# Hybrid shoulder arm prosthesis

**Who needs it**
- People who have lost the left arm at or just below the shoulder. Clinics order one arm at a time, for one body.
- The body moves and locks the elbow; muscle signals work an electric hand. A spare electric gripper takes over for rough jobs.

**Volume, cost, maker**
- 40 arms a year, at a making cost under €12,000 each, bought parts included.
- An orthopaedic workshop with a small machine shop. No tool may cost over €3,000.

**Size and mass**
- Worn arm up to 2.4 kg; gripper up to 0.6 kg.
- Elbow to fingertip 440 ± 10 mm, to match the sound arm; at most 100 mm across the knuckles.

**Elbow**
- At least 115° of bend, locking in steps of 15° or finer.
- Bears 70 N m when locked.
- Lock worked with at most 20 N over 10 mm.
- At a right angle, at least two thirds of the empty forearm's weight carried for the wearer.
- Forearm turns at least 70° each way on the upper arm and stays put.

**Hand and gripper**
- Hand carries 3 kg, grips with 60 N and closes within 2 s.
- Gripper opens 80 mm, grips with 140 N, and can be worked and released without power.
- The wearer swaps them with one hand and no tools.

**Power**
- 16 hours a charge.
- The wearer is never connected to the adapter.

**Must fit**
- Muscle electrodes, 27 × 18 × 9.5 mm, 7.4 V.
- 12 V adapter, 5.5 × 2.1 mm plug.
- The trade's 70 mm size between upper arm and elbow, so that the elbow can move to a new socket.

**Use and standards**
- Sweat inside the socket, dust at work; the hand may be kept out of water.
- Evidence of strength to ISO 22523.

The designer's answer:

I start from the loads. A 3 kg object in the palm sits about 348 mm from the elbow axis, so a level forearm puts 3 × 9.81 × 0.348 = 10.2 N m on the elbow. The hand, 0.6 kg at 0.33 m, and the moving forearm, about 0.5 kg at 0.13 m, add roughly 2.6 N m. Everyday work is therefore 13 N m, and the brief's 70 N m is the case of a wearer leaning or falling on a locked arm. That sizes the elbow. Mass sizes nearly everything else.

**Holding 70 N m in a short elbow**

The elbow has to be short, because the hand and wrist use up nearly half of the 440 mm. I put its axis 20 mm below the turntable seam, inside a 54 mm wide ball.

A stepless friction lock is tempting. On a 17 mm radius, though, 70 N m is 4,100 N at the rim, and at a friction of 0.15 that needs 27 kN of clamping. A cord pulled with 20 N will not release that. The brief accepts 15° steps, so I use a notched wheel: eleven notches, 13° apart, and one sprung pawl. The tooth takes about 4,300 N over 1.82 × 12 mm, or 195 MPa of shear. Acting 1 mm from the root, the same force bends it with about 650 MPa, so wheel and pawl are 42CrMo4 with hardened teeth, tempered to yield at 900 MPa or more. Two 6 mm cheeks in 7075 aluminium carry the pawl's pin and the axle's bronze bushes.

The cord pulls on a 29 mm lever against a 12 N spring on 11.5 mm. That asks 5 N at first and about 10 N at full lift, over 7.6 mm, before cord friction. A wire hook running round a heart-shaped cam keeps the pawl out after one full pull and frees it after the next, so the wearer need not hold the cord while swinging the arm.

From the wheel, a 5 mm hardened pin takes the torque into the axle: 5,000 N in each shear plane, 255 MPa. Hexagons on the axle's ends drive two aluminium straps let into the forearm's cheeks. At 35 N m each, the 4 mm straps see up to about 370 MPa of pressure at the hexagon and 240 MPa of bending, against some 500 MPa for 7075.

The forearm itself is a printed PA12 shell. Just beyond the straps its two side walls are nearly 60 mm high and 2.3 mm thick. With the load acting as 230 N at 305 mm, they see about 22 MPa in bending, against some 45 MPa for the material. That is the part of the load path I trust least, and the first one to proof-load.

**Letting the forearm turn and stay**

The turntable is both bearing and brake. A ring of the 70 mm size is bonded into the upper arm. A hollow stud on the elbow passes through its floor, and three disc springs, pressed 0.3 mm each, squeeze an acetal and a bronze washer with 2,200 N. At a friction of 0.2, on mean radii of 27 and 10 mm, that holds 16 N m, against 13 N m with 3 kg in the palm. A pin in a curved slot gives 80° each way.

Half that force would fall short twice. It would hold 8 N m, so with the upper arm held level anything over about 1.6 kg in the hand would turn the forearm; at 2,200 N that takes about 4 kg. Above 1,100 N × 32 mm = 35 N m the joint would also begin to gape against its springs. Everyday loads stay below that; the 70 N m case does not. The full force puts off the gaping to about 70 N m. Both have to be tried, as the friction is a guess and the load's own pull works against the springs. The cost is that the sound hand needs about 47 N at the palm to turn the forearm.

**Making the forearm feel light**

A spring with constant lift would be simplest, but the weight's moment fades to almost nothing as the arm straightens, and the forearm would float up. Instead a spiral spring of 1.4 N m turns a drum. Its belt pulls one eccentric cam, and a second cam winds a band that runs round the ball. I estimate 2.1 N m at a right angle. Near straight there is still about 0.5 N m left, so the unlocked arm hangs some 17° bent. I accept that for a mechanism that fits in the back of the forearm. A thumbwheel on a self-locking worm resets the spring for another tool.

**One wrist for two tools**

A screwed wrist would take several turns to change and would twist its wires. I use a bayonet: four unevenly spaced lugs in the forearm hold a grooved plug, and the same plug fits hand and gripper. It clicks every 15° over 165° each way. Only with a catch pressed does it turn on to half a turn, where it pulls out. A bought four-band coaxial contact carries power and both muscle signals.

A motor for wrist rotation would cost money and grams at the far end of the arm, so the sound hand turns it. The detents hold about 1.6 N m by estimate, but at many clicks one of the three plungers stands in a gate cut for the lugs. The other two hold 1.07 N m, so 3 kg held more than 36 mm off the forearm's axis can turn the wrist. At one click, 30° from neutral, two plungers stand in gates; the last holds 0.53 N m, and 18 mm is enough. It needs a positive lock at every click, freed by the same grip that turns the hand, so that a swap still takes one hand; the room and grams for it are still to be worked out.

**Five drives in the hand, one in the gripper**

One large motor for all fingers needs a linkage that shares its pull round uneven objects, and one fault then stops the hand. Four 10 mm gear motors fit side by side in the palm, and a fifth lies inside the thumb.

At 1 A each lead screw pulls about 200 N. The lever at the knuckle is between 6.2 and 9 mm over the travel. With the hand open that gives 1.3 N m. A link bends the outer segment along with the first, so a pad moves about 131 mm for each radian at the knuckle and presses with only 10 N; half closed, it is about 20 N. For 60 N with the hand open each pad needs 15 N, so 300 N at its screw: a stronger drive has to be worked out that still closes in 2 s, at a cost in grams and current. The M4 screws lock themselves, so the controller can tighten two fingers at a time, or one with the stronger drive, and keep the total at 2 A. A slotted link lets a knocked finger fold. The first segments take the knocks and are cast in stainless steel; the tips are printed.

The gripper has to turn 0.275 N m at its screw into 140 N at the tips. A plain M6 screw would make about 440 N of thrust, which is only 45 N at tips 87 mm from their pivots. A ball screw makes about 1,550 N. Shared by two 18 mm cranks, that gives 160 N at the least favourable opening. A ball screw runs backwards under load, so a bought backlock holds the grip. A handwheel drives the same gears without power, and a small lever frees the backlock's case so that the jaws let go.

**Building it for one body**

At 40 a year, with each socket different, the cost aim rules out steel moulds and long hand lamination. The shoulder shell, forearm and covers are sintered in PA12, the shell straight from the wearer's scan. The silicone liner is cast between printed forms. Most metal parts are turned, milled or laser-cut, with simple moulds only for finger castings, the bronze crown gear and the thumb's rubber cover. The same aim picks the notched lock, the hand-turned wrist and a single gripper speed.

The elbow goes into the shell as a unit. Its springs and nut enter through a hatch in the back of the upper arm, then forearm, balancer and wrist follow. Pack, charger board, switch and socket come out together on that hatch, on two screws. To reset the turntable, a hardened 3 mm pin through the shell holds the greased nut while the forearm is swung; the nut takes about 3.2 N m, which bends the pin with some 860 MPa. Four wires run through the stud, round the axle with slack for the bend, and down to the wrist.

**Against the brief**

- **Mass:** met by estimate, 2.16 kg worn and 0.54 kg for the gripper; 0.24 kg is left on the worn arm for the wrist's lock and the stronger finger drives.
- **Length and width:** met, 441 mm and about 88 mm.
- **Elbow travel and steps:** met, 131° and 13°.
- **70 N m locked:** lock, pin and straps hold by calculation; forearm shell and turntable are to be tested.
- **Lock pull:** 5 to 10 N over 7.6 mm; cord friction is to be tested.
- **Weight carried:** about four fifths at a right angle, to be tested.
- **Forearm turning:** 80° each way, met; by calculation it stays put with up to about 4 kg in the hand, to be tested.
- **3 kg:** missed with the load more than 18 mm off the wrist's axis at the worst click, until the wrist has its lock; the elbow's lock and the turntable bear it by calculation, and the turntable is to be tested.
- **Hand grip and closing:** grip missed with the hand wide open, 40 N at the four pads, and met half closed, about 80 N; closing met, 1.6 s unloaded. All by calculation.
- **Gripper:** 95 mm, met; 160 N by calculation, but without the friction of guides and pivots, which may take an eighth at most and has to be worked out and measured before release; works and releases without power, met.
- **One-handed swap:** no tools needed; freeing the wrist's lock and pressing the catch while turning are to be tried by wearers.
- **16 hours:** 2.2 Ah allows 137 mA on average; to be tested.
- **Adapter:** met. The rocker switches both poles of the pack either to the arm or to the charger.
- **Electrodes, adapter plug, 70 mm size:** met, with pockets for 27 × 18 × 9.5 mm, a 7.4 V supply, a 5.5 × 2.1 mm socket and a 70 mm ring.
- **Sweat and dust:** to be tested. The hand is not sealed and must stay dry.
- **ISO 22523:** to be tested.
- **€12,000 and the tool limit:** not costed; parts, work and tools have to be priced before release. Printing, the notched lock, the unpowered wrist and the single gripper speed serve them.

The model that follows still has a wrist held by detents alone and 200 N finger screws. I hold back the arm's release for both: the first because a load can swing or spill, the second for the missing grip.

design.py (build123d, millimetres) builds the pieces and their assembly, and ends with product, the parts list, where each made piece names the folder of its shop programs. Its other words: bodies: what moves as one, the first standing still; joins: how the copies of a body hold; joints: a tree, each at 0 in the pose drawn; stops: copies that meet at the end of a range; loops: pins that close a linkage; couples: gears, screws, belts and cables; followers: pushed along until they touch; springs: their two ends; cables: drawn only; order: each copy with the way it comes from, and how far; show: about six seconds of the product at work; stands: false if it is held, hung or bolted down; mounted: what a wall, door or bench holds; beside: lies by the product; slings: cloth or cord fast to two bodies; bends: pressed aside as the other moves; yearly: how many are made in a year; spec: the ratings, loads, sizes and flows of such a product; drives: what moves each axis; tools: tool points with their payload; unit: two parts of one bought reducer or screw; harnesses: wires and cables with their ends, holds and runs, cut to length; tolerances: datums, sizes and fits that matter, by piece. Part 1 of 5:

FILE: design.py
"""Hybrid left arm prosthesis: shoulder socket, cord-locked balanced elbow, five-motor hand and a spare work gripper."""
from functools import cache
from math import acos, asin, atan, atan2, copysign, cos, degrees, dist, hypot, pi, radians, sin, tan

from build123d import *


def polar(r, angle, about=(0, 0)):
    return (about[0] + r * cos(radians(angle)), about[1] + r * sin(radians(angle)))


# ---------------------------------------------------------------- skeleton
# ARM, ELBOW and FOREARM stand on the elbow axis: X toward the hand; in the last two, Y forward and Z toward the body.
TURNTABLE_TURN, TURNTABLE_TRAVEL = 71, 80
ELBOW_BEND, ELBOW_TRAVEL = 53, 131  # the line from elbow to wrist runs from 5 to 135 degrees
SEAM = -20
WRIST_AT, WRIST_ROLL, WRIST_TRAVEL = (253, 20), 165, 165
RING_D, RING_FLANGE_D, RING_TOP, WEB = 70, 75.2, -40, (-30, -26)  # the usual 70 mm lamination ring
ARM = Pos(217, -10, 44) * Rot(0, 0, -78) * Rot(0, 12, 0)
ELBOW = ARM * Rot(90 + TURNTABLE_TURN, 0, 0)
FOREARM = ELBOW * Rot(0, 0, ELBOW_BEND)
HAND = FOREARM * Pos(*WRIST_AT) * Rot(WRIST_ROLL, 0, 0)  # X to the fingers, Y to the little finger, Z out of the back
GRIPPER = Pos(-91.5, -70.5, 32.9) * Rot(0, 0, -141)  # X to the tips, Z out of the handwheel
ALONG_X, ALONG_Y, FLIP = Plane.YZ.location, Rot(-90, 0, 0), Rot(180, 0, 0)
TURNTABLE = ARM * ALONG_X
NYLON_PRESS, KNURL_PRESS, PIN_PRESS = 0.08, 0.02, 0.02  # interference of a plastic body in metal, of a knurled pin's shank in nylon, and of a plain pin in metal
XY, XZ, YZ, CUT, KEEP = Plane.XY, Plane.XZ, Plane.YZ, Mode.SUBTRACT, Mode.INTERSECT

# ---------------------------------------------------------------- socket and harness
SHELL_WALL, SOCKET_WALL, LINER_WALL, LINER_GAP, SEAM_D = 2.5, 2, 2.5, 0.1, 76
# Upright sections that fan round the armpit: inner end, outer end, height of the middle, half depth inside, midway and outside.
SHELL_ROWS = (
    ((163, 42), (242, 57), 57, 41, 41, 41),
    ((151, 76), (233, 102), 66, 44, 45, 45),
    ((142, 97), (222, 154), 75, 46, 50, 51),
    ((135, 106), (206, 213), 84, 47, 57, 60),
    ((129, 110), (177, 274), 93, 47, 66, 72),
    ((123, 110), (131, 303), 98, 46, 70, 84),
    ((114, 104), (90, 301), 103, 54, 70, 83),
    ((99, 74), (57, 290), 108, 88, 85, 86),
    ((63, 28), (24, 284), 112, 116, 100, 104),
    ((8, 5), (-10, 281), 113, 124, 103, 111),
    ((-52, 0), (-52, 280), 113, 126, 104, 113))  # the wings take a chest 200 deep
RIM_LEVEL, RIM_LEAN = 160, 0.12  # the back wing is trimmed higher than the front one
SHELL_RIM = ((76, 330), (46, 272, 50), (2, 234, 80), (-18, 172, 200), (-23, 98, 33), (50, 91, 260), (125, 106.5), (134, 60), (150, -40), (300, -40), (300, 330))
ARMPIT_NOTCH, ARMPIT_Y = ((105, 78), (126.5, 82, 4), (126.5, 107, 4), (105, 118)), (104, 124)  # both wings' rims end square to the wall here
LINER_RIM = ((64, 330), (35, 278, 50), (-6, 240, 80), (-24, 176), (-42, 100, 42), (45, 81, 200), (126, 97), (300, 97), (300, 330))
LINER_DOME_AT, LINER_DOME_R, DOME_SWEEP, DOME_FLAT, DOME_FLAT_LEAN = (25, 192, 96), 138, 48, 120, 45
# The fitter finds the sites on the front and the rear deltoid: side, then the place across and along that flat of the dome.
# Shell and liner are made for each wearer, so pockets and windows follow the sites
ELECTRODE, ELECTRODE_SITES = (27, 18, 9.5), ((1, 52, 20), (-1, 52, 20))
ELECTRODES = [Pos(LINER_DOME_AT) * Rot(0, -side * DOME_FLAT_LEAN, 0) * Pos(DOME_FLAT - 6, v, -side * u) * ALONG_X for side, u, v in ELECTRODE_SITES]
WEBBING, UNDERARM_T, ANCHOR_DEPTH, ANCHOR_HOLE = 1.5, 4, 8.4, 5.2
# Straps are led round circles (u, v, radius). FRONT_ON has u up and v to the right; SIDE_ON has u toward the shoulder and v up.
FRONT_ON, SIDE_ON, CAP_STRAP = Plane.ZX.location, ALONG_X, Pos(8, 0, 0) * Rot(0, 8, 0) * ALONG_X
CHEST_FRONT, CHEST_BACK, UNDERARM = 211, 9, (85, -190, -28)
CHEST_PATH = [(CHEST_FRONT, -39, 0), (CHEST_FRONT - 70, -124, -70), UNDERARM, (CHEST_BACK + 60, -130, -60), (CHEST_BACK, 15, 0)]
NECK_PATH = [(165, CHEST_FRONT + WEBBING, 0), (212, CHEST_FRONT + WEBBING - 75, -75), (276, CHEST_BACK + WEBBING + 28, -28), (252, CHEST_BACK + WEBBING, 0)]
CAP_PATH = [(179, 218, 0), (241, 115.5, -75.5), (197, 18.4, 0)]
BUCKLE_X, BUCKLE_Y, BUCKLE_Z, BUCKLE_BAR, TAB_Y = -59, 115, CHEST_FRONT + WEBBING + 2.25, 18, 109
TAB_PATH = [(216.1, 41, 0), (179.5, -13, -40), (BUCKLE_Z, BUCKLE_X + BUCKLE_BAR, -2.25), (BUCKLE_Z + 1, BUCKLE_X + BUCKLE_BAR + 8, 0)]
LADDER_BARS = [(-11.5, 0), (-BUCKLE_BAR, 1.6)]  # the strap goes round the first, and its pull pinches its tail under the second
ADJUSTER_PATH = [(CHEST_FRONT + WEBBING, -112, 0), *((BUCKLE_Z + z, BUCKLE_X + x, r) for (x, z), r in zip(LADDER_BARS, (-2.25, 2.25))), (CHEST_FRONT + 2 * WEBBING + 0.1, -119, 0)]
CORD_GUIDE = ARM * Rot(56, 0, 0) * Pos(-56, 0, 40) * Rot(0, 3, 0)
# Pack, board, switch and jack come out on a hatch in the back of the upper arm, which also opens the way to the turntable's nut
HATCH, HATCH_HALF, HATCH_CORNER, HATCH_GAP = ARM * Pos(-111, -2.5, -46) * Rot(0, -6, 0) * FLIP, (62, 24), 12, 0.3  # X toward the elbow, Z outward
HATCH_SCREWS, HATCH_SCREW_SEAT, HATCH_SEAT = [(-56.5, 0), (56.5, 0)], -2.6, -5
PANEL, PANEL_T, SWITCH_X, JACK_X = HATCH * Pos(38.5, 0, -8.5) * Rot(0, 0, 90), 2, -8.5, 11
BATTERY, BATTERY_SEAT, SLEEVE_LENGTH = (36.5, 18.5, 70), Pos(24, 0, -16) * Rot(0, 0, 180) * ALONG_X, 46
SUPPLY_BOARD, SUPPLY_LEVEL, SUPPLY_SCREWS = (56, 40), -30.5, [(-16, 0), (16, 0)]
SUPPLY = HATCH * Pos(0, 0, SUPPLY_LEVEL) * FLIP
TIE_BRIDGES = [ARM * Pos(x, 0, z) * Rot(0, lean, 0) for x, z, lean in ((-68, 37.3, 2), (-160, 47.3, 10))]  # inside the shell, facing the hatch

# ---------------------------------------------------------------- turntable and elbow
STUD_D, STUD_BORE, STUD_FLATS, STUD_TOP, PLATE_D, WASHER_T, KEYED_WASHER_T = 12, 7, 10.4, -48, 64.6, 1, 2
DISC_SPRINGS, DISC_SPRING_H = 3, 1.75  # in series they press with 2200 N over 0.9 mm, which holds 16 N m
NUT_SEAT, NUT_D, NUT_H, TOMMY_LEVEL, TOMMY_ANGLES = WEB[0] - KEYED_WASHER_T - DISC_SPRINGS * DISC_SPRING_H, 22, 10.4, -43, range(30, 360, 60)
STOP_RADIUS, STOP_PIN_D, CHEEK_SCREW_Y, SLEEVE_D = 17.5, 6, 17, 5.2
BALL_R, BALL_W, BALL_CORNER, BALL_WALL, BALL_SPLIT = 35, 54, 22, 2, 15.6
BALL_SCREWS = [(-13, -10.5), (-13, 10.5)]
CHEEK_Z, AXLE_D, AXLE_PLAY, BUSH_D, AXLE_HEX, HEX_PLAY, STRAP_Z = (8.5, 14.5), 14, 0.04, 16, 12, 0.07, (27.5, 31.5)
WHEEL_R, WHEEL_W, NOTCH_W, NOTCH_DEPTH, NOTCH_PITCH, NOTCHES = 17, 12, 1.9, 2, 13, 11
WHEEL_PIN, WHEEL_PIN_D, WHEEL_PIN_PLAY = 119, 5, 0.03
PAWL_PIVOT, PAWL_TOOTH, PAWL_LIFT, CORD_HOLE, LOCK_SPRING = (13.5, 19), 101, 15, (-15.8, 20.3), (2, 21.8, 31.6)
HEART_TIP, HEART_NOTCH, HEART_FENCE, PAWL_STOP = (-11.1, 20.5), (-13.7, 16), (-14.8, 14.8), 32.2
TOGGLE_ANCHOR, TOGGLE_HOOK, TOGGLE_Z, TOGGLE_WIRE, TOGGLE_BEND = (-11.8, -13.5), (-11.8, 21.5), -7.4, 0.7, 1.45
TOGGLE_SCREW, TOGGLE_SEAT = (-5, TOGGLE_ANCHOR[1] - TOGGLE_BEND), 0.5
BUMPER_REACH, BUMPER_ANGLE, BUMPER_D, BUMPER_PIN_D = 16.5, -66, 10, 6
BUMPER_AT = polar(BUMPER_REACH, BUMPER_ANGLE)
EYELET_X, BAND_START, BAND_ANCHOR, BAND_EYE = -15, -12, 6, 3
FOREARM_ROWS = ((-20, -37, 37, -36.5, 36.5, 2.3), (15, -39, 40, -37.5, 37.5, 2.3), (55, -36.5, 43, -37.5, 37.5, 2.25), (95, -31.5, 43, -35, 35, 2.15),
                (135, -22, 43.5, -31.5, 31.5, 2.15), (175, -12, 44.5, -28, 28, 2.05), (215, -7.5, 45.5, -26.5, 26.5, 2), (251.5, -6, 46, -26, 26, 2))
FOREARM_WALL, SCOOP_WALL, CHEEK_R, CAP_D, CAP_SEAT = 2.3, 1.5, 17.5, 27, 34.5
STRAP_END, STRAP_HALF = (50, -11.5), 6
SCOOP_SCREWS = [((54, 10.5), 35.9), ((65, 15.5), 34.8)]  # with the levels of their seats
# Balancer
ROLLER_AT, ROLLER_D, ROLLER_W, CAM_AT, DRUM_AT, DRUM_D, DRUM_BORE = (33, -27), 9, 16, (84, -3.5), (132, 4), 37, 32
ELBOW_CAM, SPRING_CAM = (*polar(3, -28), 20), (*polar(8, 146), 12)
CASSETTE_X, CASSETTE_Z, CASSETTE_SCREWS, CASSETTE_SEAT = (24, 154), (15, 18), [(56, -22), (104, -15.5)], 20.3
BAND_T, BAND_W, BELT_W, BELT_Z, DRUM_Z = 1, 12, 7, -10.5, (-14.8, 4.7)
BALANCE_MODULE, BALANCE_TEETH, BALANCE_WORM_D, BALANCE_WHEEL_Z = 0.8, 28, 9.6, 12
WORM_HALF, WORM_CHAMFER = 6, 2  # both ends are chamfered to below the root, so that the thread runs out blunt
THUMBWHEEL_D, THUMBWHEEL_Y, THUMBWHEEL_PIN_Y, THUMBWHEEL_PIN = 28, (-34, -28), -31.6, (2, 24)
WORM_SHAFT_D, WORM_BUSH_D, WORM_BUSH_Y, WORM_FLANGE, WORM_WASHER_T = 5, 7, (-27.8, -10.1), (8.5, 1), 0.5
WORM_WASHER_Y = WORM_BUSH_Y[0] - WORM_FLANGE[1] - WORM_WASHER_T
BALANCE_WORM = Pos(DRUM_AT[0] - (BALANCE_MODULE * BALANCE_TEETH + BALANCE_WORM_D) / 2, DRUM_AT[1], BALANCE_WHEEL_Z) * ALONG_Y
CASSETTE_TIES, HOOK_FLOOR, HOOK_END = [(42, -20.1), (118, -2.5)], 0.5, 2
ARBOR_D, ARBOR_BUSH_D, ARBOR_PIN, ARBOR_PIN_Z, BUSH_PRESS = 6, 9, (2.5, 12), 7.6, 0.06
CASSETTE_BORES = ((ROLLER_AT, 3 - KNURL_PRESS), (CAM_AT, 5 - KNURL_PRESS), (DRUM_AT, ARBOR_D + 0.03))
ARBOR, WORM_BACKLASH = FOREARM * Pos(*DRUM_AT) * Rot(0, 0, 90), 0.15

# ---------------------------------------------------------------- quick-disconnect wrist, heights from the forearm's end face
WRIST_D, WRIST_RING_D, COUPLING_D = 52, 48, 44
WRIST_RING_BACK, COUPLING_BACK, COUPLING_FLOOR, WRIST_LIP = -19.5, -17.5, -12.8, -1.5
PLUG_D, PLUG_END, PLUG_FLANGE_D, PLUG_FACE = 33, -11, 40, 2.5
FLUTES, FLUTE_AT, FLUTE_D, DETENT_LEVEL, DETENT_ANGLES, DETENT_HOLE = 24, 17.3, 2.7, -9, (270, 315, 345), 4.5  # three plungers hold 1.6 N m
FRICTION_RING, FRICTION_GROOVE = 1.5, (17.65, -3.5)  # an O-ring, squeezed by a fifth, brakes the plug
# The plug's flange bears on the wrist ring and four flat lugs pull behind its rim. They are spaced unevenly: three at least hold at each detent,
# and all meet their gates only half a turn from neutral
LUG_W, LUG_Z, LUG_R, LUG_ANGLES, WRIST_FLOAT, FLUTE_END = 4, (-7.1, -4.4), 14.7, (30, 120, 195, 330), 0.05, -7.9
PLUG_DOWELS, PLUG_DOWEL_END = [polar(11, a) for a in (30, 150)], -0.5
PLUG_SCREWS, PLUG_SCREW_SEAT, PLUG_COUNTERBORE = [polar(10, a) for a in (90, 210, 330)], -5, 6.2
CATCH_ANGLE, CATCH_LEVEL, CATCH_D, CATCH_HEAD, CATCH_TRAVEL, CATCH_SPRING = 0, -13.8, 5, (10.3, 14.2), 3, (7.3, 13.3)
WRIST_STOP, WRIST_STOP_D = polar(12.7, CATCH_ANGLE + 180), 2.5  # meets the catch's head at both ends of the range
COAX_D, COAX_SEAT, COAX_BACK, COAX_FRONT = 10, 11.5, -22.5, 1  # four-band coaxial contact
COAX_SCREWS = [polar(8.2, CATCH_ANGLE + a) for a in (90, -90)]
WRIST_PORTS = [*((angle, DETENT_LEVEL, DETENT_HOLE) for angle in DETENT_ANGLES), (CATCH_ANGLE, CATCH_LEVEL, 4.1)]
WRIST = HAND * ALONG_X

# ---------------------------------------------------------------- hand
# A finger is laid out in XZ from its knuckle.
FINGERS = {name: Pos(x, y, z) * Rot(0, 0, splay) for name, x, y, z, splay in (
    ("index", 101, -30, 4.5, 0), ("middle", 102, -9, 8, 2), ("ring", 96, 12, 8, 5), ("little", 88, 32, 4.5, 9))}
FINGER_BEND, FINGER_TRAVEL, PHALANX, LITTLE_SHORTER = 4, 90, 38, 8
KNUCKLE_W, KNUCKLE_R, KNUCKLE_LOW, KNUCKLE_BACK, FORK_W = 10, 5, -10.5, -30.5, 10.4
NEEDLE_CUP, KNUCKLE_BOSS, KNUCKLE_WASHER_T, THUMB_BUSH = (6.5, 6), 8.8, 0.25, (5, 10.3)  # twin HK 0306 cartridges bear 840 N each
KNUCKLE_EARS, EAR_TOP = [(-23.5, 7.5), (-28, -7.5)], -8
LINK_T, LINK_SLOT, LINK_ROOT, LINK_END = 2.5, 2.8, (4.3, 4.3), (5.6, -3.9)
CROSS_LINK = 39.6  # bends the middle joint from 10 to 90 degrees
LEVER, DRIVE_LINK, FOLD_SLOT, FOLD_SLOT_W = (6.4, -6.4), 16, 8, 2.6
NUT_X, NUT_W, NUT_TAIL, NUT_ROOF, TAIL_TOP, NUT_PIN_Z, SCREW_Z = (-4, 3.2), 6.9, -10, 3.2, -7.3, -6.8, -1
THUMB_NUT_TAIL, THUMB_NUT_FLOOR, THUMB_FRAME_LOW, CHANNEL_END, THRUST_CUP, CUP_DEPTH = -9, -9.05, -10.3, -6.1, (4, 2.4), 1.8
NUT_PLAY, THUMB_NUT_PLAY = 0.06, 0.1  # between roof and floor
THRUST_DISC, MOTOR_SHIM, MOTOR_LOCK_X = (2.5, 0.5), 0.3, KNUCKLE_BACK + 1.7  # the shim is peeled until the screw's tip meets its disc at half the gearbox's end float
MOTOR_D, MOTOR_LENGTH, SCREW_LENGTH, SCREW_LEAD = 10, 40, 24.4, 0.7
PAD_T, SPRING_WIRE, SPRING_COIL, SPRING_HALF, SPRING_POCKET = 1.5, 0.6, 3, 2.2, (3.7, 5.2)  # wound up, the spring is 4.5 long
JOINT_SLEEVE, TIP_PIN_D = (5, 10.1), 3
THUMB_PIVOT, THUMB_PLANE, THUMB_SWING = (28, -28, -20), 120, 70
THUMB_SPREAD, THUMB_OPEN, THUMB_SHUT = 38, 52, 14
THUMB_JOINT, THUMB_TIP_BEND, THUMB_LINK_END = (84, 2.5), 20, (84, -4)
YOKE_W, YOKE_R, YOKE_BACK, YOKE_FLOOR, YOKE_DRIVE, YOKE_LINK = 14, 9, -10.1, -7, (4, -8.1), (-4.3, 6.1)
BRACKET_X, BRACKET_ARM, BRACKET_SCREWS = (13.6, 17.6), THUMB_PLANE - 90, [(14, -7), (14, 1)]
THUMB_DETENT, THUMB_SENSOR = (polar(6.3, BRACKET_ARM + a, THUMB_PIVOT[1:]) for a in (20, -20))
YOKE_DIMPLES, YOKE_MAGNET = [polar(6.3, -70 - a) for a in (0, THUMB_SWING)], polar(6.3, -110 - THUMB_SWING)
YOKE_STOP_H, BRACKET_HALF, THUMB_SHELL_SCREWS, THUMB_LUG = 2.5, 5, [(7.4, -2.2), (-7.4, -2.2)], 2.5
THUMB_SHIM, THUMB_SPRING_H, THUMB_SPRING_SEAT = 0.3, 0.6, YOKE_FLOOR - 1  # three disc springs are set to 900 N, which holds the swing with 1.4 N m
GAITER_R, THUMB_DUCT = 15.6, (-3.8, 6.1)
PALM_ROWS = ((4.5, -27, 27, -24.5, 23.5, 2.3), (14, -32, 32, -24, 23, 2.9), (32, -39, 38, -21, 22, 3.4),
             (55, -43, 42.5, -17.5, 20.5, 3.8), (75, -44, 44, -15.5, 18.5, 4), (92, -43.5, 43.5, -14, 15.5, 4))
COVER_WALL, COVER_SPLIT, CUFF_END, CUFF_GROOVES, WRIST_PLATE_D, PALM_RIBS = 1.6, (-7, 0), 16, (9, 12.5), 50, range(38, 69, 6)
BAR_ARC, BAR_T, BAR_CREST = ((90, -44), (86.5, 0), (69, 44)), 4, [(32.5, 5.5, 11), (0, -83, 100), (-33, 5.3, 10.5)]
BAR_NOTCHES, BAR_SCREWS = ((-35.1, -24.9), (-14.8, -4.4), (5.6, 15.9), (24.6, 35.9)), [(87.5, -19.8), (84.3, 0.7)]
FLOOR, FLANGE, FLANGE_TOP, HIGH_SEAT = (-9, -6), (PALM_ROWS[0][0], 11), 14.5, FINGERS["middle"].position.Z + KNUCKLE_LOW
CHASSIS_RIB, THUMB_TIE = (-12, 13), (25, -8)
SADDLE_SCREWS, COVER_POSTS, COVER_SEAT = [(48, -20.5), (48, 16.8)], [(68, -20.5), (73.3, 0)], -12
HAND_BOARD, HAND_BOARD_Z, BOARD_T, BUTTON_AT, BUTTON_Z = (30, 64, -29, 29), 12.8, 1.2, (57, 4), 19.3
HAND_SOCKETS = {"index": -24.3, "thumb": -14.3, "middle": -4.3, "wrist": 5.2, "ring": 14.7, "little": 23.7}


# ---------------------------------------------------------------- work gripper
FLEX_X, FLEX_R, FLEX_TRAVEL, SPINE_Y, EAR_Y, EAR_R, YOKE_FACE = 14.5, 7, 30, 17.7, (18.2, 21.7), 8.5, 6.5
CONE_D, CONE_H, CONE_SLOPE, CONE_KEY, CONE_KEY_DEPTH, FLEX_SPRINGS_H = 10.2, 3.2, tan(radians(30)), 8, 3, 1.5  # 1340 N on each cone holds 5.8 N m in all
CONE_KEY_PLAY = 0.08
BODY_AT, BODY_OVAL, BODY_Z, BODY_WALL, SKIRT_END = (51.5, 0), (34.5, 31), (-32.9, 18.6), 1.6, 37
HANDWHEEL_AT, HANDWHEEL_R, CONTROL_Z, RELEASE_AT, TOP_SCREW = (41, 0), 20, 18.9, (72, 2), (74, -13)
JAW_PIVOT, TIP_PIVOT, LINK_OFFSET, JAW_SHUT, JAW_OPEN = (56, 18), (143, 14), (-5, 8.5), -4.9, 27  # opens 95 mm
JAW_HALF, TIP_HALF, JAW_COVER_HALF, TIP_FACE, TIP_END = 4, 7, 14.6, 9, 171
JAW_BACK, JAW_COVER_SCREWS = 28, [(88, 0), (116, 0)]
CRANK_Z, CRANK_LEAN, SLIDE_BLOCK, TRUNNION_D = (7.1, 10.1), 11, 8, 5  # the jaw links lie at the cranks' levels
LOWER_PLATE, UPPER_PLATE, BULKHEAD, SPUR_X, NOSE_BACK, NOSE_STEP = (-12.7, -10.2), (10.2, 12.7), (31.7, 41.5), (25.4, 29.4), 71.5, 85.7
BULKHEAD_SCREWS, BULKHEAD_DOWELS, NOSE_SCREWS, NOSE_DOWELS, BODY_POSTS = ([(x, y), (x, -y)] for x, y in ((34.8, 14.8), (38.7, 12), (87.5, 4), (84.7, 8.6), (34.7, 21)))
NOSE_TOP_SCREW, NOSE_TOP_DOWELS, BODY_SCREW = (79.3, -8.9), [(74, -8.5), (83, -6.5)], (70, -15)
FRAME_POSITION = 0.02  # the zone for the frame's dowel holes and pivots: each face's are reamed in one set-up on the mill
TONGUE_HALF, TONGUE_TOP, CONTROL_PIN_Z, CASE_SEAT = 1.5, CONTROL_Z + 2.6, CONTROL_Z + 1.6, -20.4
# A disc spring presses the crown gear on its spindle with 150 N: the handwheel slips at 0.2 N m, 1300 N on the ball screw
CROWN_Z, SPINDLE_D, SPINDLE_HEX, SPINDLE_SEAT, CLUTCH_SPRING_H, CIRCLIP_T, CIRCLIP_GROOVE = (14.7, 16.8), 8, 9, UPPER_PLATE[1] + 0.1, 0.55, 0.8, 7.6
BALL_SCREW_D, BALL_SCREW_LEAD, BALL_SCREW_X, JOURNAL_D, THRUST_BEARING, THRUST_COLLAR, SCREW_BUSH = 6, 1, (48.1, 75), 4, (14, 4), (13.5, 2.5), (6, 4)
THRUST_SHIM = 0.5  # peeled from 1 mm until the ball screw has 0.05 to 0.1 of end play
BALL_NUT_D, BALL_NUT_LENGTH, BALL_NUT_THREAD, CARRIER_HALF, GUIDE_RODS = 12, 11, 10, 2.6, [(-9.4, 0), (9.4, 0)]
BACKLOCK_D, BACKLOCK_X, BACKLOCK_FLATS, INDEX_T, INDEX_NOTCHES, SHAFT_FLAT = 14, (29.6, 39), 12, 2, 10, 1.5
BOLT_D, BOLT_AT, BOLT_X, BOLT_PIN_X, BOLT_TRAVEL, BOLT_SPRING = 3, (7, 7.7), (29.8, 81.5), 76.75, 2.45, 7
RELEASE_TRAVEL, RELEASE_CAM_R, RELEASE_CAM_TOP, RELEASE_STOP = 45, 8, 15.2, (5.7, 215)
SPUR_MODULE, PINION_TEETH, SPUR_TEETH, CROWN_TEETH, SPUR_BACKLASH = 0.8, 17, 34, 30, 0.05
SHAFT_PLAY, PINION_HUB, PINION_SCREW_X, MOTOR_PILOT, BACKLOCK_FLOOR = 0.03, (10, 21.4), 23.4, 1.5, BACKLOCK_X[1] + 0.5
GRIP_MOTOR, GRIP_MOTOR_X, GRIP_MOTOR_Z, GRIP_MOTOR_SCREWS = (20, 44), 37.7, -SPUR_MODULE * (PINION_TEETH + SPUR_TEETH) / 2, [(7.5, 0), (-7.5, 0)]
GRIPPER_BOARD, GRIPPER_BOARD_Z, GRIPPER_BOARD_SCREWS = (39.5, 68, -24.6, -10.6), -15.2, [(48.8, 13.3), (63.5, 13.3)]
GRIPPER_SOCKETS, TIE_TAB = {"wrist": 15.6, "motor": 20}, (28.5, 14.5)


# ================================================================ sketches and features
def heading(a, b):
    return degrees(atan2(b[1] - a[1], b[0] - a[0]))


def swung(point, angle):
    return polar(hypot(*point), heading((0, 0), point) + angle)


def meet(a, ra, b, rb, side):
    """The pin that lies ra from a and rb from b."""
    d = dist(a, b)
    return polar(ra, heading(a, b) + side * degrees(acos((ra * ra + d * d - rb * rb) / (2 * ra * d))), a)


def at(frame, x=0, y=0, z=0):
    return list((frame * Pos(x, y, z)).position)


def way(frame, x=0, y=0, z=0):
    return list((frame * Pos(x, y, z)).position - frame.position)


def tangents(circles):
    """The straight runs of a line led round circles (u, v, r); it turns left round a positive radius."""
    runs = []
    for a, b in zip(circles, circles[1:]):
        out = heading(a, b) - degrees(asin((b[2] - a[2]) / dist(a[:2], b[:2]))) - 90
        runs.append((polar(a[2], out, a), polar(b[2], out, b)))
    return runs


def lobed(*circles):
    """A sketch led anticlockwise round circles (u, v, r) and points (u, v); a negative radius is a hollow."""
    circles = [(*c, 0)[:3] for c in circles]
    runs = tangents(circles + circles[:1])
    with BuildSketch() as sketch:
        with BuildLine():
            for (a, b), (c, _) in zip(runs, runs[1:] + runs[:1]):
                Line(a, b)
                if dist(b, c) > 1e-6:
                    TangentArc(b, c, tangent=Vector(b) - Vector(a))
        make_face()
    return sketch.sketch


def cornered(*points):
    """A polygon sketch through (u, v), with a radius where a third number gives one."""
    with BuildSketch() as sketch:
        with BuildLine():
            Polyline([p[:2] for p in points], close=True)
        make_face()
        for u, v, radius in (p for p in points if len(p) == 3):
            fillet(sketch.vertices().sort_by_distance((u, v, 0))[0], radius)
    return sketch.sketch


def both_sides(*points):
    """An outline's half on +v, followed by its mirror image."""
    return [*points, *((p[0], -p[1], *p[2:]) for p in reversed(points) if p[1])]


def prism(sketch, plane, start, end, mode=Mode.ADD):
    return extrude(plane.offset(start) * sketch, end - start, dir=plane.z_dir, mode=mode)


def block(x0, x1, y0, y1, z0, z1, radius=0, mode=Mode.ADD, plane=XY):
    corner = (radius,) if radius else ()
    return prism(cornered(*((x, y, *corner) for x, y in ((x0, y0), (x1, y0), (x1, y1), (x0, y1)))), plane, z0, z1, mode)


def rods(plane, spots, d, start, end, mode=Mode.ADD):
    with Locations(*(plane.location * Pos(u, v, (start + end) / 2) for u, v in spots)):
        Cylinder(d / 2, abs(end - start), mode=mode)


def holes(plane, spots, d, start=-60, end=60):
    rods(plane, spots, d, start, end, CUT)


def dowel_hole(d):
    """The undersize reamer for a pressed dowel."""
    return round(d - (0.02 if d > 3 else 0.01), 2)


def countersinks(plane, spots, d, top):
    """Seats for ISO 10642 heads, flush with the level top."""
    for u, v in spots:
        turned([(0, -0.72 * d), (0.4 * d, -0.72 * d), (1.12 * d + 0.5, 0.5), (0, 0.5)], Plane(plane.location * Pos(u, v, top)), CUT)


def turned(profile, plane=XY, mode=Mode.ADD):
    """Revolves (radius, height) about the plane's normal."""
    return revolve(plane.location * (XZ * cornered(*profile)), Axis(plane.origin, plane.z_dir), mode=mode)


def ring_profile(bore, d, start, end, edge=0.3):
    r, q = d / 2, bore / 2
    inside = [(q + edge, end), (q, end - edge), (q, start + edge), (q + edge, start)] if bore else [(0, end), (0, start)]
    return [(r - edge, start), (r, start + edge), (r, end - edge), (r - edge, end), *inside]


def hoop(points):
    """A smooth closed section through the points, in four quarters."""
    quarter, lap = len(points) // 4, points * 2
    slope = lambda k: (lap[k + 1] - lap[k - 1]) * (2 / 3) - (lap[k + 2] - lap[k - 2]) / 12
    return Wire([Edge.make_spline(lap[k:k + quarter + 1], [slope(k), slope(k + quarter)], parameters=list(range(quarter + 1)), scale=False)
                 for k in range(0, len(points), quarter)])


def faired(knots, stations, count):
    """Count values at even steps along the smoothest curve through the knots."""
    h = [b - a for a, b in zip(stations, stations[1:])]
    bend = [knots[0] * 0] * len(knots)
    for _ in range(12):
        for k in range(1, len(h)):
            turn = (knots[k + 1] - knots[k]) / h[k] - (knots[k] - knots[k - 1]) / h[k - 1]
            bend[k] = (turn * 6 - bend[k - 1] * h[k - 1] - bend[k + 1] * h[k]) / (2 * (h[k - 1] + h[k]))
    values = []
    for s in (stations[0] + sum(h) * i / (count - 1) for i in range(count)):
        k = sum(s > v for v in stations[1:-1])
        t = (s - stations[k]) / h[k]
        values.append(knots[k] * (1 - t) + knots[k + 1] * t - (bend[k] * (2 - t) + bend[k + 1] * (1 + t)) * (t * (1 - t) * h[k] ** 2 / 6))
    return values


@cache
def skin(rows, wall=0):
    """A smooth body along X through rows (x, y0, y1, z0, z1, fullness); with a wall, the room inside it."""
    sections, rows = [], list(zip(*(faired(column, [r[0] for r in rows], 22) for column in zip(*rows))))
    for k, (x, y0, y1, z0, z1, n) in enumerate(rows):
        x += bool(wall) * 0.2 * ((k == len(rows) - 1) - (k == 0))
        rays = [polar(1, 15 * i) for i in range(24)]
        rays = [(c / (size := (abs(c) ** n + abs(s) ** n) ** (1 / n)), s / size) for c, s in rays]
        sections.append(hoop([Vector(x, (y0 + y1) / 2 + c * ((y1 - y0) / 2 - wall), (z0 + z1) / 2 + s * ((z1 - z0) / 2 - wall)) for c, s in rays]))
    return Solid.make_loft(sections)


def strap_stations(path):
    """For each straight run of a strap: its start along the flat, its ends, and the turn and circle that follow it."""
    runs, s, stations = tangents(path), 0, []
    for k, (a, b) in enumerate(runs):
        circle = path[k + 1]
        side = copysign(1, circle[2])
        turn = side * (side * (heading(*runs[k + 1]) - heading(a, b)) % 360) if circle[2] else 0
        stations.append((s, a, b, turn, circle))
        s += dist(a, b) + radians(turn) * circle[2]
    return stations, s


def strap_spot(path, s, v=0):
    """The place midway through a strap's thickness that lies s along its flat; Z points outward."""
    start, a, b, turn, circle = [station for station in strap_stations(path)[0] if station[0] <= s][-1]
    past = s - start - dist(a, b)
    lean = heading(a, b) + (degrees(past / circle[2]) if past > 0 else 0)
    point = polar(circle[2], lean - 90, circle) if past > 0 else polar(s - start, lean, a)
    side = copysign(1, circle[2] or path[-2][2])
    return Location(Plane((*point, v), x_dir=(0, 0, 1), z_dir=(*polar(1, lean - 90 * side), 0)))


def strap_flat(path, width):
    length = strap_stations(path)[1]
    return cornered(*both_sides((length, width / 2), (0, width / 2)))


def draped(flat, path, thickness):
    """Lays a flat pattern (length along X) along a path in XY; the pattern's Y becomes Z."""
    face, parts = flat.face(), []
    for s, a, b, turn, circle in strap_stations(path)[0]:
        panel = face & Face.make_rect(dist(a, b), 2000, Plane((s + dist(a, b) / 2, 0, 0)))
        lay = Pos(*a) * Rot(0, 0, heading(a, b)) * Rot(90, 0, 0) * Pos(-s, 0, -thickness / 2)
        parts += [Solid.extrude(f, (0, 0, thickness)).moved(lay) for f in panel.faces()]
        if turn:
            sections, steps = [], 4 + int(abs(turn) / 6)
            for k in range(steps + 1):
                here = s + dist(a, b) + radians(turn) * circle[2] * k / steps
                edge = (face & Edge.make_line((here, -999), (here, 999))).bounding_box()
                p, q = (polar(circle[2] + side * thickness / 2, heading(a, b) - 90 + turn * k / steps, circle) for side in (-1, 1))
                sections.append(Wire.make_polygon([(*p, edge.min.Y), (*q, edge.min.Y), (*q, edge.max.Y), (*p, edge.max.Y)]))
            parts.append(Solid.make_loft(sections))
    add(parts)


def gear_sketch(module, teeth, backlash, first=0):
    """Involute teeth of 20 degrees; the first tooth points along the angle first."""
    pitch = module * teeth / 2
    base, root, tip = pitch * cos(radians(20)), pitch - 1.25 * module, pitch + module
    involute = lambda r: tan(acos(base / r)) - acos(base / r)
    half = lambda r: degrees((pi * module / 2 - backlash) / (2 * pitch) + involute(pitch) - involute(max(r, base)))
    radii = [max(base, root) + (tip - max(base, root)) * k / 4 for k in range(5)]
    with BuildSketch() as sketch:
        with BuildLine():
            for k in range(teeth):
                mid = first + 360 * k / teeth
                for side in (-1, 1):
                    Spline([polar(r, mid + side * half(r)) for r in radii])
                    if base > root:
                        Line(polar(root, mid + side * half(root)), polar(base, mid + side * half(root)))
                Line(polar(tip, mid - half(tip)), polar(tip, mid + half(tip)))
                Line(polar(root, mid + half(root)), polar(root, mid + 360 / teeth - half(root)))
        make_face()
    return sketch.sketch


def lead_angle(module, worm_d):
    return degrees(atan(module / worm_d))


def wheel_teeth(module, teeth, worm_d, width, first=0):
    """The right-handed teeth of a worm wheel, centred on z = 0."""
    twist = degrees(width * module / worm_d / (module * teeth / 2))
    face = gear_sketch(module, teeth, WORM_BACKLASH, first - twist / 2).face().moved(Pos(0, 0, -width / 2))
    return Solid.extrude_linear_with_rotation(face, (0, 0, -width / 2), (0, 0, width), twist)


def worm_groove(module, worm_d, start, turns):
    """Cuts a right-handed single-start groove whose middle passes +X at the height start."""
    lead, r = pi * module, worm_d / 2
    half = lambda radius: lead / 4 + (radius - r) * tan(radians(20))
    section = XZ * cornered(*both_sides((r + 1.2 * module, half(r + 1.2 * module)), (r - 1.2 * module, half(r - 1.2 * module))))
    turn = Solid.sweep(section.face(), Edge.make_helix(lead, lead, r), is_frenet=True)
    for k in range(turns):
        add(turn.moved(Pos(0, 0, start + k * lead)), mode=CUT)


# ================================================================ socket and harness
@cache
def shoulder_body(inset=0):
    """The shoulder cap and upper arm as one flowing solid, inset from the outer surface."""
    rays = [polar(1, 18 * k) for k in range(20)]
    grid = [[(ARM * Pos(SEAM + 1 + inset / 10, c * SEAM_D / 2, s * SEAM_D / 2)).position for c, s in rays]]
    for inner, outer, mid, low, half, high in SHELL_ROWS:
        a, b = Vector(*inner, mid), Vector(*outer, mid)
        grid.append([(a + b) / 2 + (b - a) * c / 2 + Vector(0, 0, s * (half + c * (high - low) / 2 + c * c * ((high + low) / 2 - half))) for c, s in rays])
    sections, grid = [], list(zip(*(faired(column, range(len(grid)), 34) for column in zip(*grid))))
    for i, row in enumerate(grid):
        flat = (row[5] - row[15]).cross(row[0] - row[10])
        along = [flat if i in (0, len(grid) - 1) else (grid[i + 1][k] - p).normalized() + (p - grid[i - 1][k]).normalized() for k, p in enumerate(row)]
        sections.append(hoop([p + (row[(k + 1) % 20] - row[k - 1]).cross(along[k]).normalized() * inset for k, p in enumerate(row)]))
    return Solid.make_loft(sections)


def trim_body(rim):
    return Solid.extrude(cornered(*rim).face().moved(Pos(0, RIM_LEAN * 170, RIM_LEVEL - 170)), (0, -RIM_LEAN * 250, 250))


def shoulder_dome(grow):
    """The room that the wearer's shoulder takes in the shell, flattened over the front and the rear deltoid."""
    r = LINER_DOME_R + grow
    crown = r * tan(radians(DOME_SWEEP / 2)) + 1
    with BuildPart() as dome:
        turned([(0, -100), (crown + (r + 100) / tan(radians(DOME_SWEEP)), -100), (crown, r, r), (0, r)], Plane(Pos(LINER_DOME_AT) * ALONG_X))
        for side in (1, -1):
            block(DOME_FLAT + grow, 200, -400, 400, -400, 400, mode=CUT, plane=Plane(Pos(LINER_DOME_AT) * Rot(0, side * DOME_FLAT_LEAN, 0)))
    return dome.part


def liner_body(inset):
    with BuildPart() as body:
        add(shoulder_body(SHELL_WALL + LINER_GAP + inset))
        add(shoulder_dome(-inset), mode=KEEP)
    return body.part


def inner_socket():
    """The wall that backs the liner, with a pocket that holds each electrode against the skin."""
    x, y, height = ELECTRODE[0] / 2 + 0.2, ELECTRODE[1] / 2 + 2.8, ELECTRODE[2]
    with BuildPart() as wall:
        add(shoulder_dome(LINER_GAP + SOCKET_WALL))
        for place in ELECTRODES:
            block(-x - 1.8, x + 6, -y - 1.8, y + 1.8, 0, height + 2, 5, plane=Plane(place))
        add(shoulder_dome(LINER_GAP), mode=CUT)
        for place in ELECTRODES:
            block(-x, x, -y, y, 0, height, 4, CUT, Plane(place))
            block(-x - 4.2, x + 4.2, -4, 4, 0, height, mode=CUT, plane=Plane(place))
            block(-x - 22, -x - 3, -3.5, 3.5, -2, height, 1, CUT, Plane(place))
    return wall.part


CHEST_ANCHORS, CAP_ANCHORS, TAB_ANCHORS = [(strap_stations(CHEST_PATH)[1] - 15, 166)], [(32, -5), (22, 5), (strap_stations(CAP_PATH)[1] - 18, 31)], [(21, 0)]
ANCHORS = [frame * strap_spot(path, *spot) for frame, path, spots in (
    (FRONT_ON, TAB_PATH, [(s, TAB_Y) for s, _ in TAB_ANCHORS]), (CAP_STRAP, CAP_PATH, CAP_ANCHORS), (FRONT_ON, CHEST_PATH, CHEST_ANCHORS)) for spot in spots]


def hatch_outline(inset, mode):
    x, y = (half - inset for half in HATCH_HALF)
    block(-x, x, -y, y, -12, 10, HATCH_CORNER - inset, mode, Plane(HATCH))


def make_shoulder_shell():
    arm, hatch, seat = Plane(ARM * ALONG_X), Plane(HATCH), RING_D / 2 + 0.15
    with BuildPart() as hollow:
        add(shoulder_body(SHELL_WALL))
        add(inner_socket(), mode=CUT)
    with BuildPart() as shell:
        add(shoulder_body())
        for anchor in ANCHORS:
            rods(Plane(anchor), [(0, 0)], 13, -ANCHOR_DEPTH, -WEBBING / 2)
        add(hollow.part, mode=CUT)
        add(trim_body(SHELL_RIM), mode=KEEP)
        prism(cornered(*ARMPIT_NOTCH), XZ, -ARMPIT_Y[1], -ARMPIT_Y[0], CUT)
        turned([(seat, SEAM), (37.2, SEAM), (37.6, RING_TOP - 2), (seat, RING_TOP), (seat, RING_TOP + 3.1), (seat - 0.6, RING_TOP + 3.1), (seat - 0.6, RING_TOP + 4),
                (seat, RING_TOP + 5.9)], arm)  # its bead snaps into the ring's upper groove
        holes(arm, [(0, 0)], 90, SEAM - 1, 0)
        for anchor in ANCHORS:
            holes(Plane(anchor), [(0, 0)], ANCHOR_HOLE, -12, 2)
        hatch_outline(0, CUT)
        for x, _ in HATCH_SCREWS:
            block(*sorted((x - copysign(4.5, x), x + copysign(9.5, x))), -7, 7, HATCH_SEAT - 5, HATCH_SEAT, 3, plane=hatch)
            block(*sorted((copysign(HATCH_HALF[0] + 0.2, x), x + copysign(9, x))), -5, 5, HATCH_SEAT, -1.2, plane=hatch)
        holes(hatch, HATCH_SCREWS, 4, HATCH_SEAT - 5, HATCH_SEAT)
        for bridge in TIE_BRIDGES:
            block(-4, 4, -2, 2, -2.9, 1, plane=Plane(bridge))
            block(-1.7, 1.7, -2, 2, -1.6, -0.3, mode=CUT, plane=Plane(bridge))
        holes(Plane(ARM), [(TOMMY_LEVEL, 0)], 3.3, -50, -20)  # for the pin that holds the turntable's nut
        block(-9, 9, -3.5, 3.5, -4.2, -1.6, 3, plane=Plane(CORD_GUIDE))
        turned([(0, -2), (4.2, -2), (3, 1.2, 1), (0, 1.2)], Plane(CORD_GUIDE))
        with Locations(CORD_GUIDE * Pos(0, 0, 15) * ALONG_Y):
            Torus(16.2, 1.2, mode=CUT)  # the lock cord's tunnel
    return shell.part


def liner_openings():
    """Windows that grip the electrodes, and seats for the anchor posts."""
    x, y = (size / 2 - 0.1 for size in ELECTRODE[:2])
    with BuildPart() as openings:
        for place in ELECTRODES:
            block(-x, x, -y, y, 0, ELECTRODE[2], 4, plane=Plane(place))
        for anchor in ANCHORS:
            turned([(0, -14), (6.2, -14), (6.2, -ANCHOR_DEPTH), (2.5, -ANCHOR_DEPTH), (2.5, 0), (0, 0)], Plane(anchor))
    return openings.part


def make_liner():
    with BuildPart() as liner:
        add(liner_body(0))
        add(liner_body(LINER_WALL), mode=CUT)
        add(trim_body(LINER_RIM), mode=KEEP)
        add(liner_openings(), mode=CUT)
    return liner.part


def make_electrode():
    length, width, height = ELECTRODE
    with BuildPart() as electrode:
        block(-length / 2, length / 2, -width / 2, width / 2, 0.5, height, 4)
        for x in (-8.5, 0, 8.5):
            block(x - 2.5, x + 2.5, -6, 6, 0, 0.5, 1.5)
        rods(YZ, [(0, 7.6)], 3, -length / 2 - 4, length / 2 + 4)
    return electrode.part


def make_anchor_post():
    with BuildPart() as post:
        turned([(0, -ANCHOR_DEPTH - 1), (5, -ANCHOR_DEPTH - 1), (6, -ANCHOR_DEPTH), (2.5, -ANCHOR_DEPTH), (2.5, 0), (2, 0), (2, -7), (0, -7)])
    return post.part


def strap(flat, path, anchors=(), thickness=WEBBING):
    draped(flat, path, thickness)
    for spot in anchors:
        holes(Plane(strap_spot(path, *spot)), [(0, 0)], ANCHOR_HOLE, -2, 2)


def chest_band_flat():  # a flap on its lower edge lies under the buckle
    end = strap_stations(CHEST_PATH)[1]
    return cornered((0, 94, 3), (47, 101, 80), (81, 97, 1.5), (84, 109, 3), (140, 120, 400), (333, 175, 500), (419, 191, 300), (end - 36, 196, 12), (end - 30, 151, 12), (end, 151, 12),
                    (end, 262, 20), (472, 281, 30), (429, 258, 100), (333, 225, 400), (234, 184, 200), (148, 160, 90), (79, 180, 40), (58, 178, 30), (37, 191, 5), (27, 150, 80),
                    (11, 128, 20), (0, 125, 3))


def neck_strap_flat():
    end = strap_stations(NECK_PATH)[1]
    return cornered((0, -105, 4), (24, -87, 40), (61, -79, 120), (97, -66, 60), (127, -48, 100), (210, -22, 50), (end, -32, 4),
                    (end, 6, 4), (249, 24, 40), (180, 18, 30), (127, -28, 80), (97, -54, 60), (63, -60, 90), (29, -57, 50), (0, -71, 4))


def cap_strap_flat():
    end = strap_stations(CAP_PATH)[1]
    return cornered((0, -21, 15), (52, -13, 150), (185, 34, 90), (end, 16, 12), (end, 43, 12), (185, 70, 120), (52, 24, 110), (0, 19, 17))


def buckle_tab_flat():
    end, loop = strap_stations(TAB_PATH)[1], BUCKLE_Y - TAB_Y
    return cornered((0, -15, 12), (73, -14, 6), (75, loop - 10), (end, loop - 10), (end, loop + 10), (73, loop + 10), (0, 16, 12))


def make_chest_band():
    with BuildPart() as band:
        strap(chest_band_flat(), CHEST_PATH, CHEST_ANCHORS)
    return band.part


def make_neck_strap():
    with BuildPart() as band:
        strap(neck_strap_flat(), NECK_PATH)
    return band.part


def make_cap_strap():
    with BuildPart() as band:
        strap(cap_strap_flat(), CAP_PATH, CAP_ANCHORS)
    return band.part


def make_buckle_tab():
    with BuildPart() as band:
        strap(buckle_tab_flat(), TAB_PATH, TAB_ANCHORS)
    return band.part


def make_adjusting_strap():
    with BuildPart() as band:
        strap(strap_flat(ADJUSTER_PATH, 20), ADJUSTER_PATH)
    return band.part


UNDERARM_ENDS = [(*at(strap_spot(CHEST_PATH, s), 0, 0, -(WEBBING + UNDERARM_T) / 2)[:2], 0) for s in (190, 305)]
UNDERARM_PATH = [UNDERARM_ENDS[0], (*UNDERARM[:2], UNDERARM[2] + (WEBBING + UNDERARM_T) / 2), UNDERARM_ENDS[1]]


def underarm_pad_flat():
    end = strap_stations(UNDERARM_PATH)[1]
    return cornered((0, 136, 4), (end, 169, 4), (end, 211, 4), (end / 2, 188, 100), (0, 170, 4))


def make_underarm_pad():
    with BuildPart() as pad:
        strap(underarm_pad_flat(), UNDERARM_PATH, thickness=UNDERARM_T)
    return pad.part


def make_buckle():  # its two halves are drawn shut, as one
    with BuildPart() as buckle:
        block(-7.5, 13, -12, 12, -3, 4.5, 2)
        fillet(buckle.edges().group_by(Axis.Z)[-1], 1.2)
        for side in (1, -1):
            prism(lobed((*LADDER_BARS[1], 1.8), (*LADDER_BARS[0], 1.8), (BUCKLE_BAR, 0, 1.8)), XZ, *sorted((side * 10.5, side * 13)))
        rods(XZ, [*LADDER_BARS, (BUCKLE_BAR, 0)], 3, -11, 11)
    return buckle.part


def make_service_hatch():  # a piece of the shell's own skin, with a sunk panel, and a sleeve in which two barbs hold the pack
    hatch, panel, sleeve = Plane(HATCH), Plane(PANEL), Plane(HATCH * BATTERY_SEAT)
    w, t, end = BATTERY[0] / 2 + 0.15, BATTERY[1] / 2 + 0.15, BATTERY[2] + 0.2
    with BuildPart() as room:
        add(shoulder_body(SHELL_WALL))
        block(-22, 22, -11.5, 11.5, 0, 15, 5, CUT, panel)
        block(-16, 16, 0, 25, -2, SLEEVE_LENGTH, mode=CUT, plane=sleeve)
        holes(hatch, HATCH_SCREWS, 9.5, HATCH_SEAT, 5)
    with BuildPart() as cover:
        add(shoulder_body())
        hatch_outline(HATCH_GAP, KEEP)
        add(room.part, mode=CUT)
        block(-20, 20, -9.5, 9.5, PANEL_T, 15, 3, CUT, panel)
        block(SWITCH_X - 9.6, SWITCH_X + 9.6, -6.45, 6.45, -2, PANEL_T, mode=CUT, plane=panel)
        holes(panel, [(JACK_X, 0)], 8.2, -2, PANEL_T)
        block(-w - 1.6, w + 1.6, -t - 1.6, t + 1.6, -2, SLEEVE_LENGTH, 10.5, plane=sleeve)
        rods(hatch, SUPPLY_SCREWS, 6.2, SUPPLY_LEVEL, SUPPLY_LEVEL + 5)
        block(-w, w, -t, t, 0, SLEEVE_LENGTH, 9, CUT, sleeve)
        barb = cornered((-t, SLEEVE_LENGTH - 1), (-t, end), (0.95 - t, end), (0.95 - t, end + 0.6), (-t - 0.4, end + 3.2), (-t - 1.6, end + 3.2), (-t - 1.6, SLEEVE_LENGTH - 1))
        for side in (1, -1):
            prism(barb, Plane(sleeve.location * ALONG_X), *sorted((side * 4, side * 9)))
        holes(hatch, SUPPLY_SCREWS, 3, SUPPLY_LEVEL, SUPPLY_LEVEL + 4)
        holes(hatch, HATCH_SCREWS, 3.4, HATCH_SEAT, 5)
        holes(hatch, HATCH_SCREWS, 6.2, HATCH_SCREW_SEAT, 5)
    return cover.part

SWITCH_TAGS = [(x, y) for y in (2.8, -2.8) for x in (-7, 0, 7)]


def make_power_switch():
    with BuildPart() as switch:
        block(-10.5, 10.5, -7.5, 7.5, 0, 2, 1)
        block(-9.5, 9.5, -6.35, 6.35, -11, 0)
        prism(cornered((-8.3, 2), (8.3, 2), (8.3, 3), (-8, 5.1)), XZ, -5, 5)
        prism(cornered((-10.1, -PANEL_T), (-9.5, -6), (9.5, -6), (10.1, -PANEL_T)), XZ, -3, 3)
        for x, y in SWITCH_TAGS:
            block(x - 0.3, x + 0.3, y - 1.8, y + 1.8, -17.1, -11)
    return switch.part


def make_charging_socket():
    with BuildPart() as jack:
        turned([(0, -13), (3.25, -13), (3.25, -8), (4, -8), (4, 0), (5, 0), (5, 2), (2.8, 2), (2.8, -7.5), (1, -7.5), (1, 1), (0, 1)])
    return jack.part


def make_battery():
    with BuildPart() as battery:
        block(-BATTERY[0] / 2, BATTERY[0] / 2, -BATTERY[1] / 2, BATTERY[1] / 2, 0, BATTERY[2], 9)
        fillet(battery.edges().group_by(Axis.Z)[0] + battery.edges().group_by(Axis.Z)[-1], 0.3)
    return battery.part


def make_supply_board():
    with BuildPart() as board:
        block(-SUPPLY_BOARD[0] / 2, SUPPLY_BOARD[0] / 2, -SUPPLY_BOARD[1] / 2, SUPPLY_BOARD[1] / 2, 0, 1.6)
        holes(XY, SUPPLY_SCREWS, 2.2)
    return board.part


# ================================================================ turntable and elbow
def make_lamination_ring():
    r, flange, inner, bore = RING_D / 2, RING_FLANGE_D / 2, RING_D / 2 - 2.4, STUD_D / 2 + 0.05
    grooves = [p for z in (RING_TOP + 3, WEB[0]) for p in ((r, z), (r - 0.8, z), (r - 0.8, z + 3), (r, z + 3))]
    with BuildPart() as ring:
        turned([(r - 0.6, RING_TOP), (r, RING_TOP + 0.6), *grooves, (r, SEAM - 1), (flange, SEAM - 1), (flange, SEAM - 0.4), (flange - 0.4, SEAM),
                (inner + 0.5, SEAM), (inner, SEAM - 0.5), (inner, WEB[1]), (bore, WEB[1]), (bore, WEB[0]), (inner, WEB[0]), (inner, RING_TOP)])
        with BuildSketch(XY.offset(WEB[0])):
            SlotArc(Edge.make_circle(STOP_RADIUS, XY, 270 - TURNTABLE_TRAVEL, 270 + TURNTABLE_TRAVEL), STOP_PIN_D + 0.3)
        extrude(amount=WEB[1] - WEB[0], dir=(0, 0, 1), mode=CUT)
    return ring.part


CHEEK_SCREWS = [(y, side * sum(CHEEK_Z) / 2) for side in (1, -1) for y in (CHEEK_SCREW_Y, -CHEEK_SCREW_Y)]


def make_elbow_plate():
    r, top, stud = PLATE_D / 2, WEB[1] + WASHER_T, STUD_D / 2
    with BuildPart() as plate:
        turned([(STUD_BORE / 2, STUD_TOP), (stud - 0.7, STUD_TOP), (stud, STUD_TOP + 0.7), (stud, top), (r - 0.4, top), (r, top + 0.4), (r, SEAM),
                (7, SEAM), (STUD_BORE / 2, SEAM - 3.5)])
        prism(lobed((0, 0, SLEEVE_D / 2), (0, 19, SLEEVE_D / 2)), XY, SEAM - SLEEVE_D / 2, SEAM, CUT)
        for side in (1, -1):
            block(-10, 10, *sorted((side * STUD_FLATS / 2, side * 10)), STUD_TOP, WEB[0] + 0.5, mode=CUT)
        holes(XY, CHEEK_SCREWS, 4.3)
        countersinks(Plane(FLIP), CHEEK_SCREWS, 4, -top - 0.2)
        holes(XY, [(-STOP_RADIUS, 0)], dowel_hole(STOP_PIN_D))
    return plate.part


def make_lower_friction_washer():
    return make_tube(42, 65, WASHER_T)


def make_upper_friction_washer():  # keyed to the stud, so that the nut takes no torque
    with BuildPart() as washer:
        rods(XY, [(0, 0)], 27, 0, KEYED_WASHER_T)
        with BuildSketch():
            Circle(STUD_D / 2 + 0.1)
            Rectangle(20, STUD_FLATS + 0.1, mode=KEEP)
        extrude(amount=KEYED_WASHER_T, mode=CUT)
    return washer.part


def make_turntable_nut():  # to set the friction, a 3 mm pin through the shell holds it while the forearm is swung
    with BuildPart() as nut:
        turned(ring_profile(0, NUT_D, NUT_SEAT - NUT_H, NUT_SEAT, 0.5))
        holes(XY, [(0, 0)], STUD_D)
        for angle in TOMMY_ANGLES:
            holes(Plane(radial(angle, 0, TOMMY_LEVEL)), [(0, 0)], 3.1, 0)
        holes(Plane(radial(0, 0, TOMMY_LEVEL - 2)), [(0, 0)], 3, 0)
    return nut.part


def make_elbow_cheek():
    (x, y), top, half = TOGGLE_ANCHOR, CHEEK_Z[1] - CHEEK_Z[0], TOGGLE_BEND + TOGGLE_WIRE / 2 + 0.01
    with BuildPart() as cheek:
        prism(lobed((SEAM, -21.5), (*BUMPER_AT, 6.5), (*PAWL_PIVOT, 5.8), (SEAM, 22)), XY, 0, top)
        holes(XY, [(SEAM, 0)], SLEEVE_D)
        block(x - 3, TOGGLE_SCREW[0] + half, TOGGLE_SCREW[1] - half, TOGGLE_SCREW[1] + half, top - TOGGLE_SEAT, top, 1.6, CUT)  # aims the toggle wire
        block(x - 3, x + 1.5, y - 3, 4, top - TOGGLE_SEAT, top, 1.6, CUT)
        for spots, d in (([(0, 0)], BUSH_D), ([PAWL_PIVOT], 6 - PIN_PRESS), ([BUMPER_AT], dowel_hole(BUMPER_PIN_D)), (BALL_SCREWS, 3)):
            holes(XY, spots, d)
        holes(YZ, [(y, 3) for y in (CHEEK_SCREW_Y, -CHEEK_SCREW_Y)], 4, SEAM, SEAM + 10.5)
        holes(XY, [TOGGLE_SCREW], 2)
    return cheek.part


def make_axle_bush():  # its bore closes by 0.03 as it is pressed in
    r, bore, face = BUSH_D / 2 + 0.02, AXLE_D / 2 + 0.015, WHEEL_W / 2 + 0.1
    with BuildPart() as bush:
        turned([(bore, face), (10, face), (10, CHEEK_Z[0]), (r, CHEEK_Z[0]), (r, CHEEK_Z[1] - 0.6), (r - 0.3, CHEEK_Z[1]), (bore + 0.3, CHEEK_Z[1]), (bore, CHEEK_Z[1] - 0.3)])
    return bush.part


def hexagon(across_flats):
    return cornered(*(polar(across_flats / 3 ** 0.5, 60 * k) for k in range(6)))


def make_elbow_axle():
    with BuildPart() as axle:
        rods(XY, [(0, 0)], AXLE_D - AXLE_PLAY, -STRAP_Z[0], STRAP_Z[0])
        prism(hexagon(AXLE_HEX - HEX_PLAY), XY, -STRAP_Z[1], STRAP_Z[1])
        for side in (1, -1):
            holes(XY, [(0, 0)], 5, side * (STRAP_Z[1] - 13), side * STRAP_Z[1])
        holes(Plane(Rot(0, 0, WHEEL_PIN) * ALONG_X), [(0, 0)], dowel_hole(WHEEL_PIN_D))
    return axle.part


def make_lock_wheel():
    with BuildPart() as wheel:
        rods(XY, [(0, 0)], 2 * WHEEL_R, -WHEEL_W / 2, WHEEL_W / 2)
        with BuildSketch():
            SlotArc(Edge.make_circle(BUMPER_REACH, XY, 360.7 + BUMPER_ANGLE - ELBOW_TRAVEL, 359.3 + BUMPER_ANGLE), BUMPER_D + 0.4)
        extrude(amount=WHEEL_W, both=True, mode=CUT)
        for k in range(NOTCHES):
            block(WHEEL_R - NOTCH_DEPTH, WHEEL_R + 3, -NOTCH_W / 2, NOTCH_W / 2, -WHEEL_W, WHEEL_W, 0.77, CUT, Plane(Rot(0, 0, PAWL_TOOTH - ELBOW_BEND + NOTCH_PITCH * (4 - k))))
        holes(XY, [(0, 0)], AXLE_D)
        holes(Plane(Rot(0, 0, WHEEL_PIN) * ALONG_X), [(0, 0)], WHEEL_PIN_D + WHEEL_PIN_PLAY)
    return wheel.part


def heart_cam():
    """One pull leads the hook round the arch and over the fence into the notch; the next lets it spring out and home."""
    with BuildSketch() as cam:
        add(lobed((*HEART_TIP, 0.3), (*HEART_FENCE, 2.6), (-17.4, 14.5), (-12.5, 15.5), (-11.8, 16.4)))
        add(lobed((*HEART_FENCE, 1.9), (*HEART_NOTCH, 0.8)), mode=CUT)
        add(lobed((*HEART_FENCE, 0.3), (-14.4, 12.9, 0.4)))
    return cam.sketch
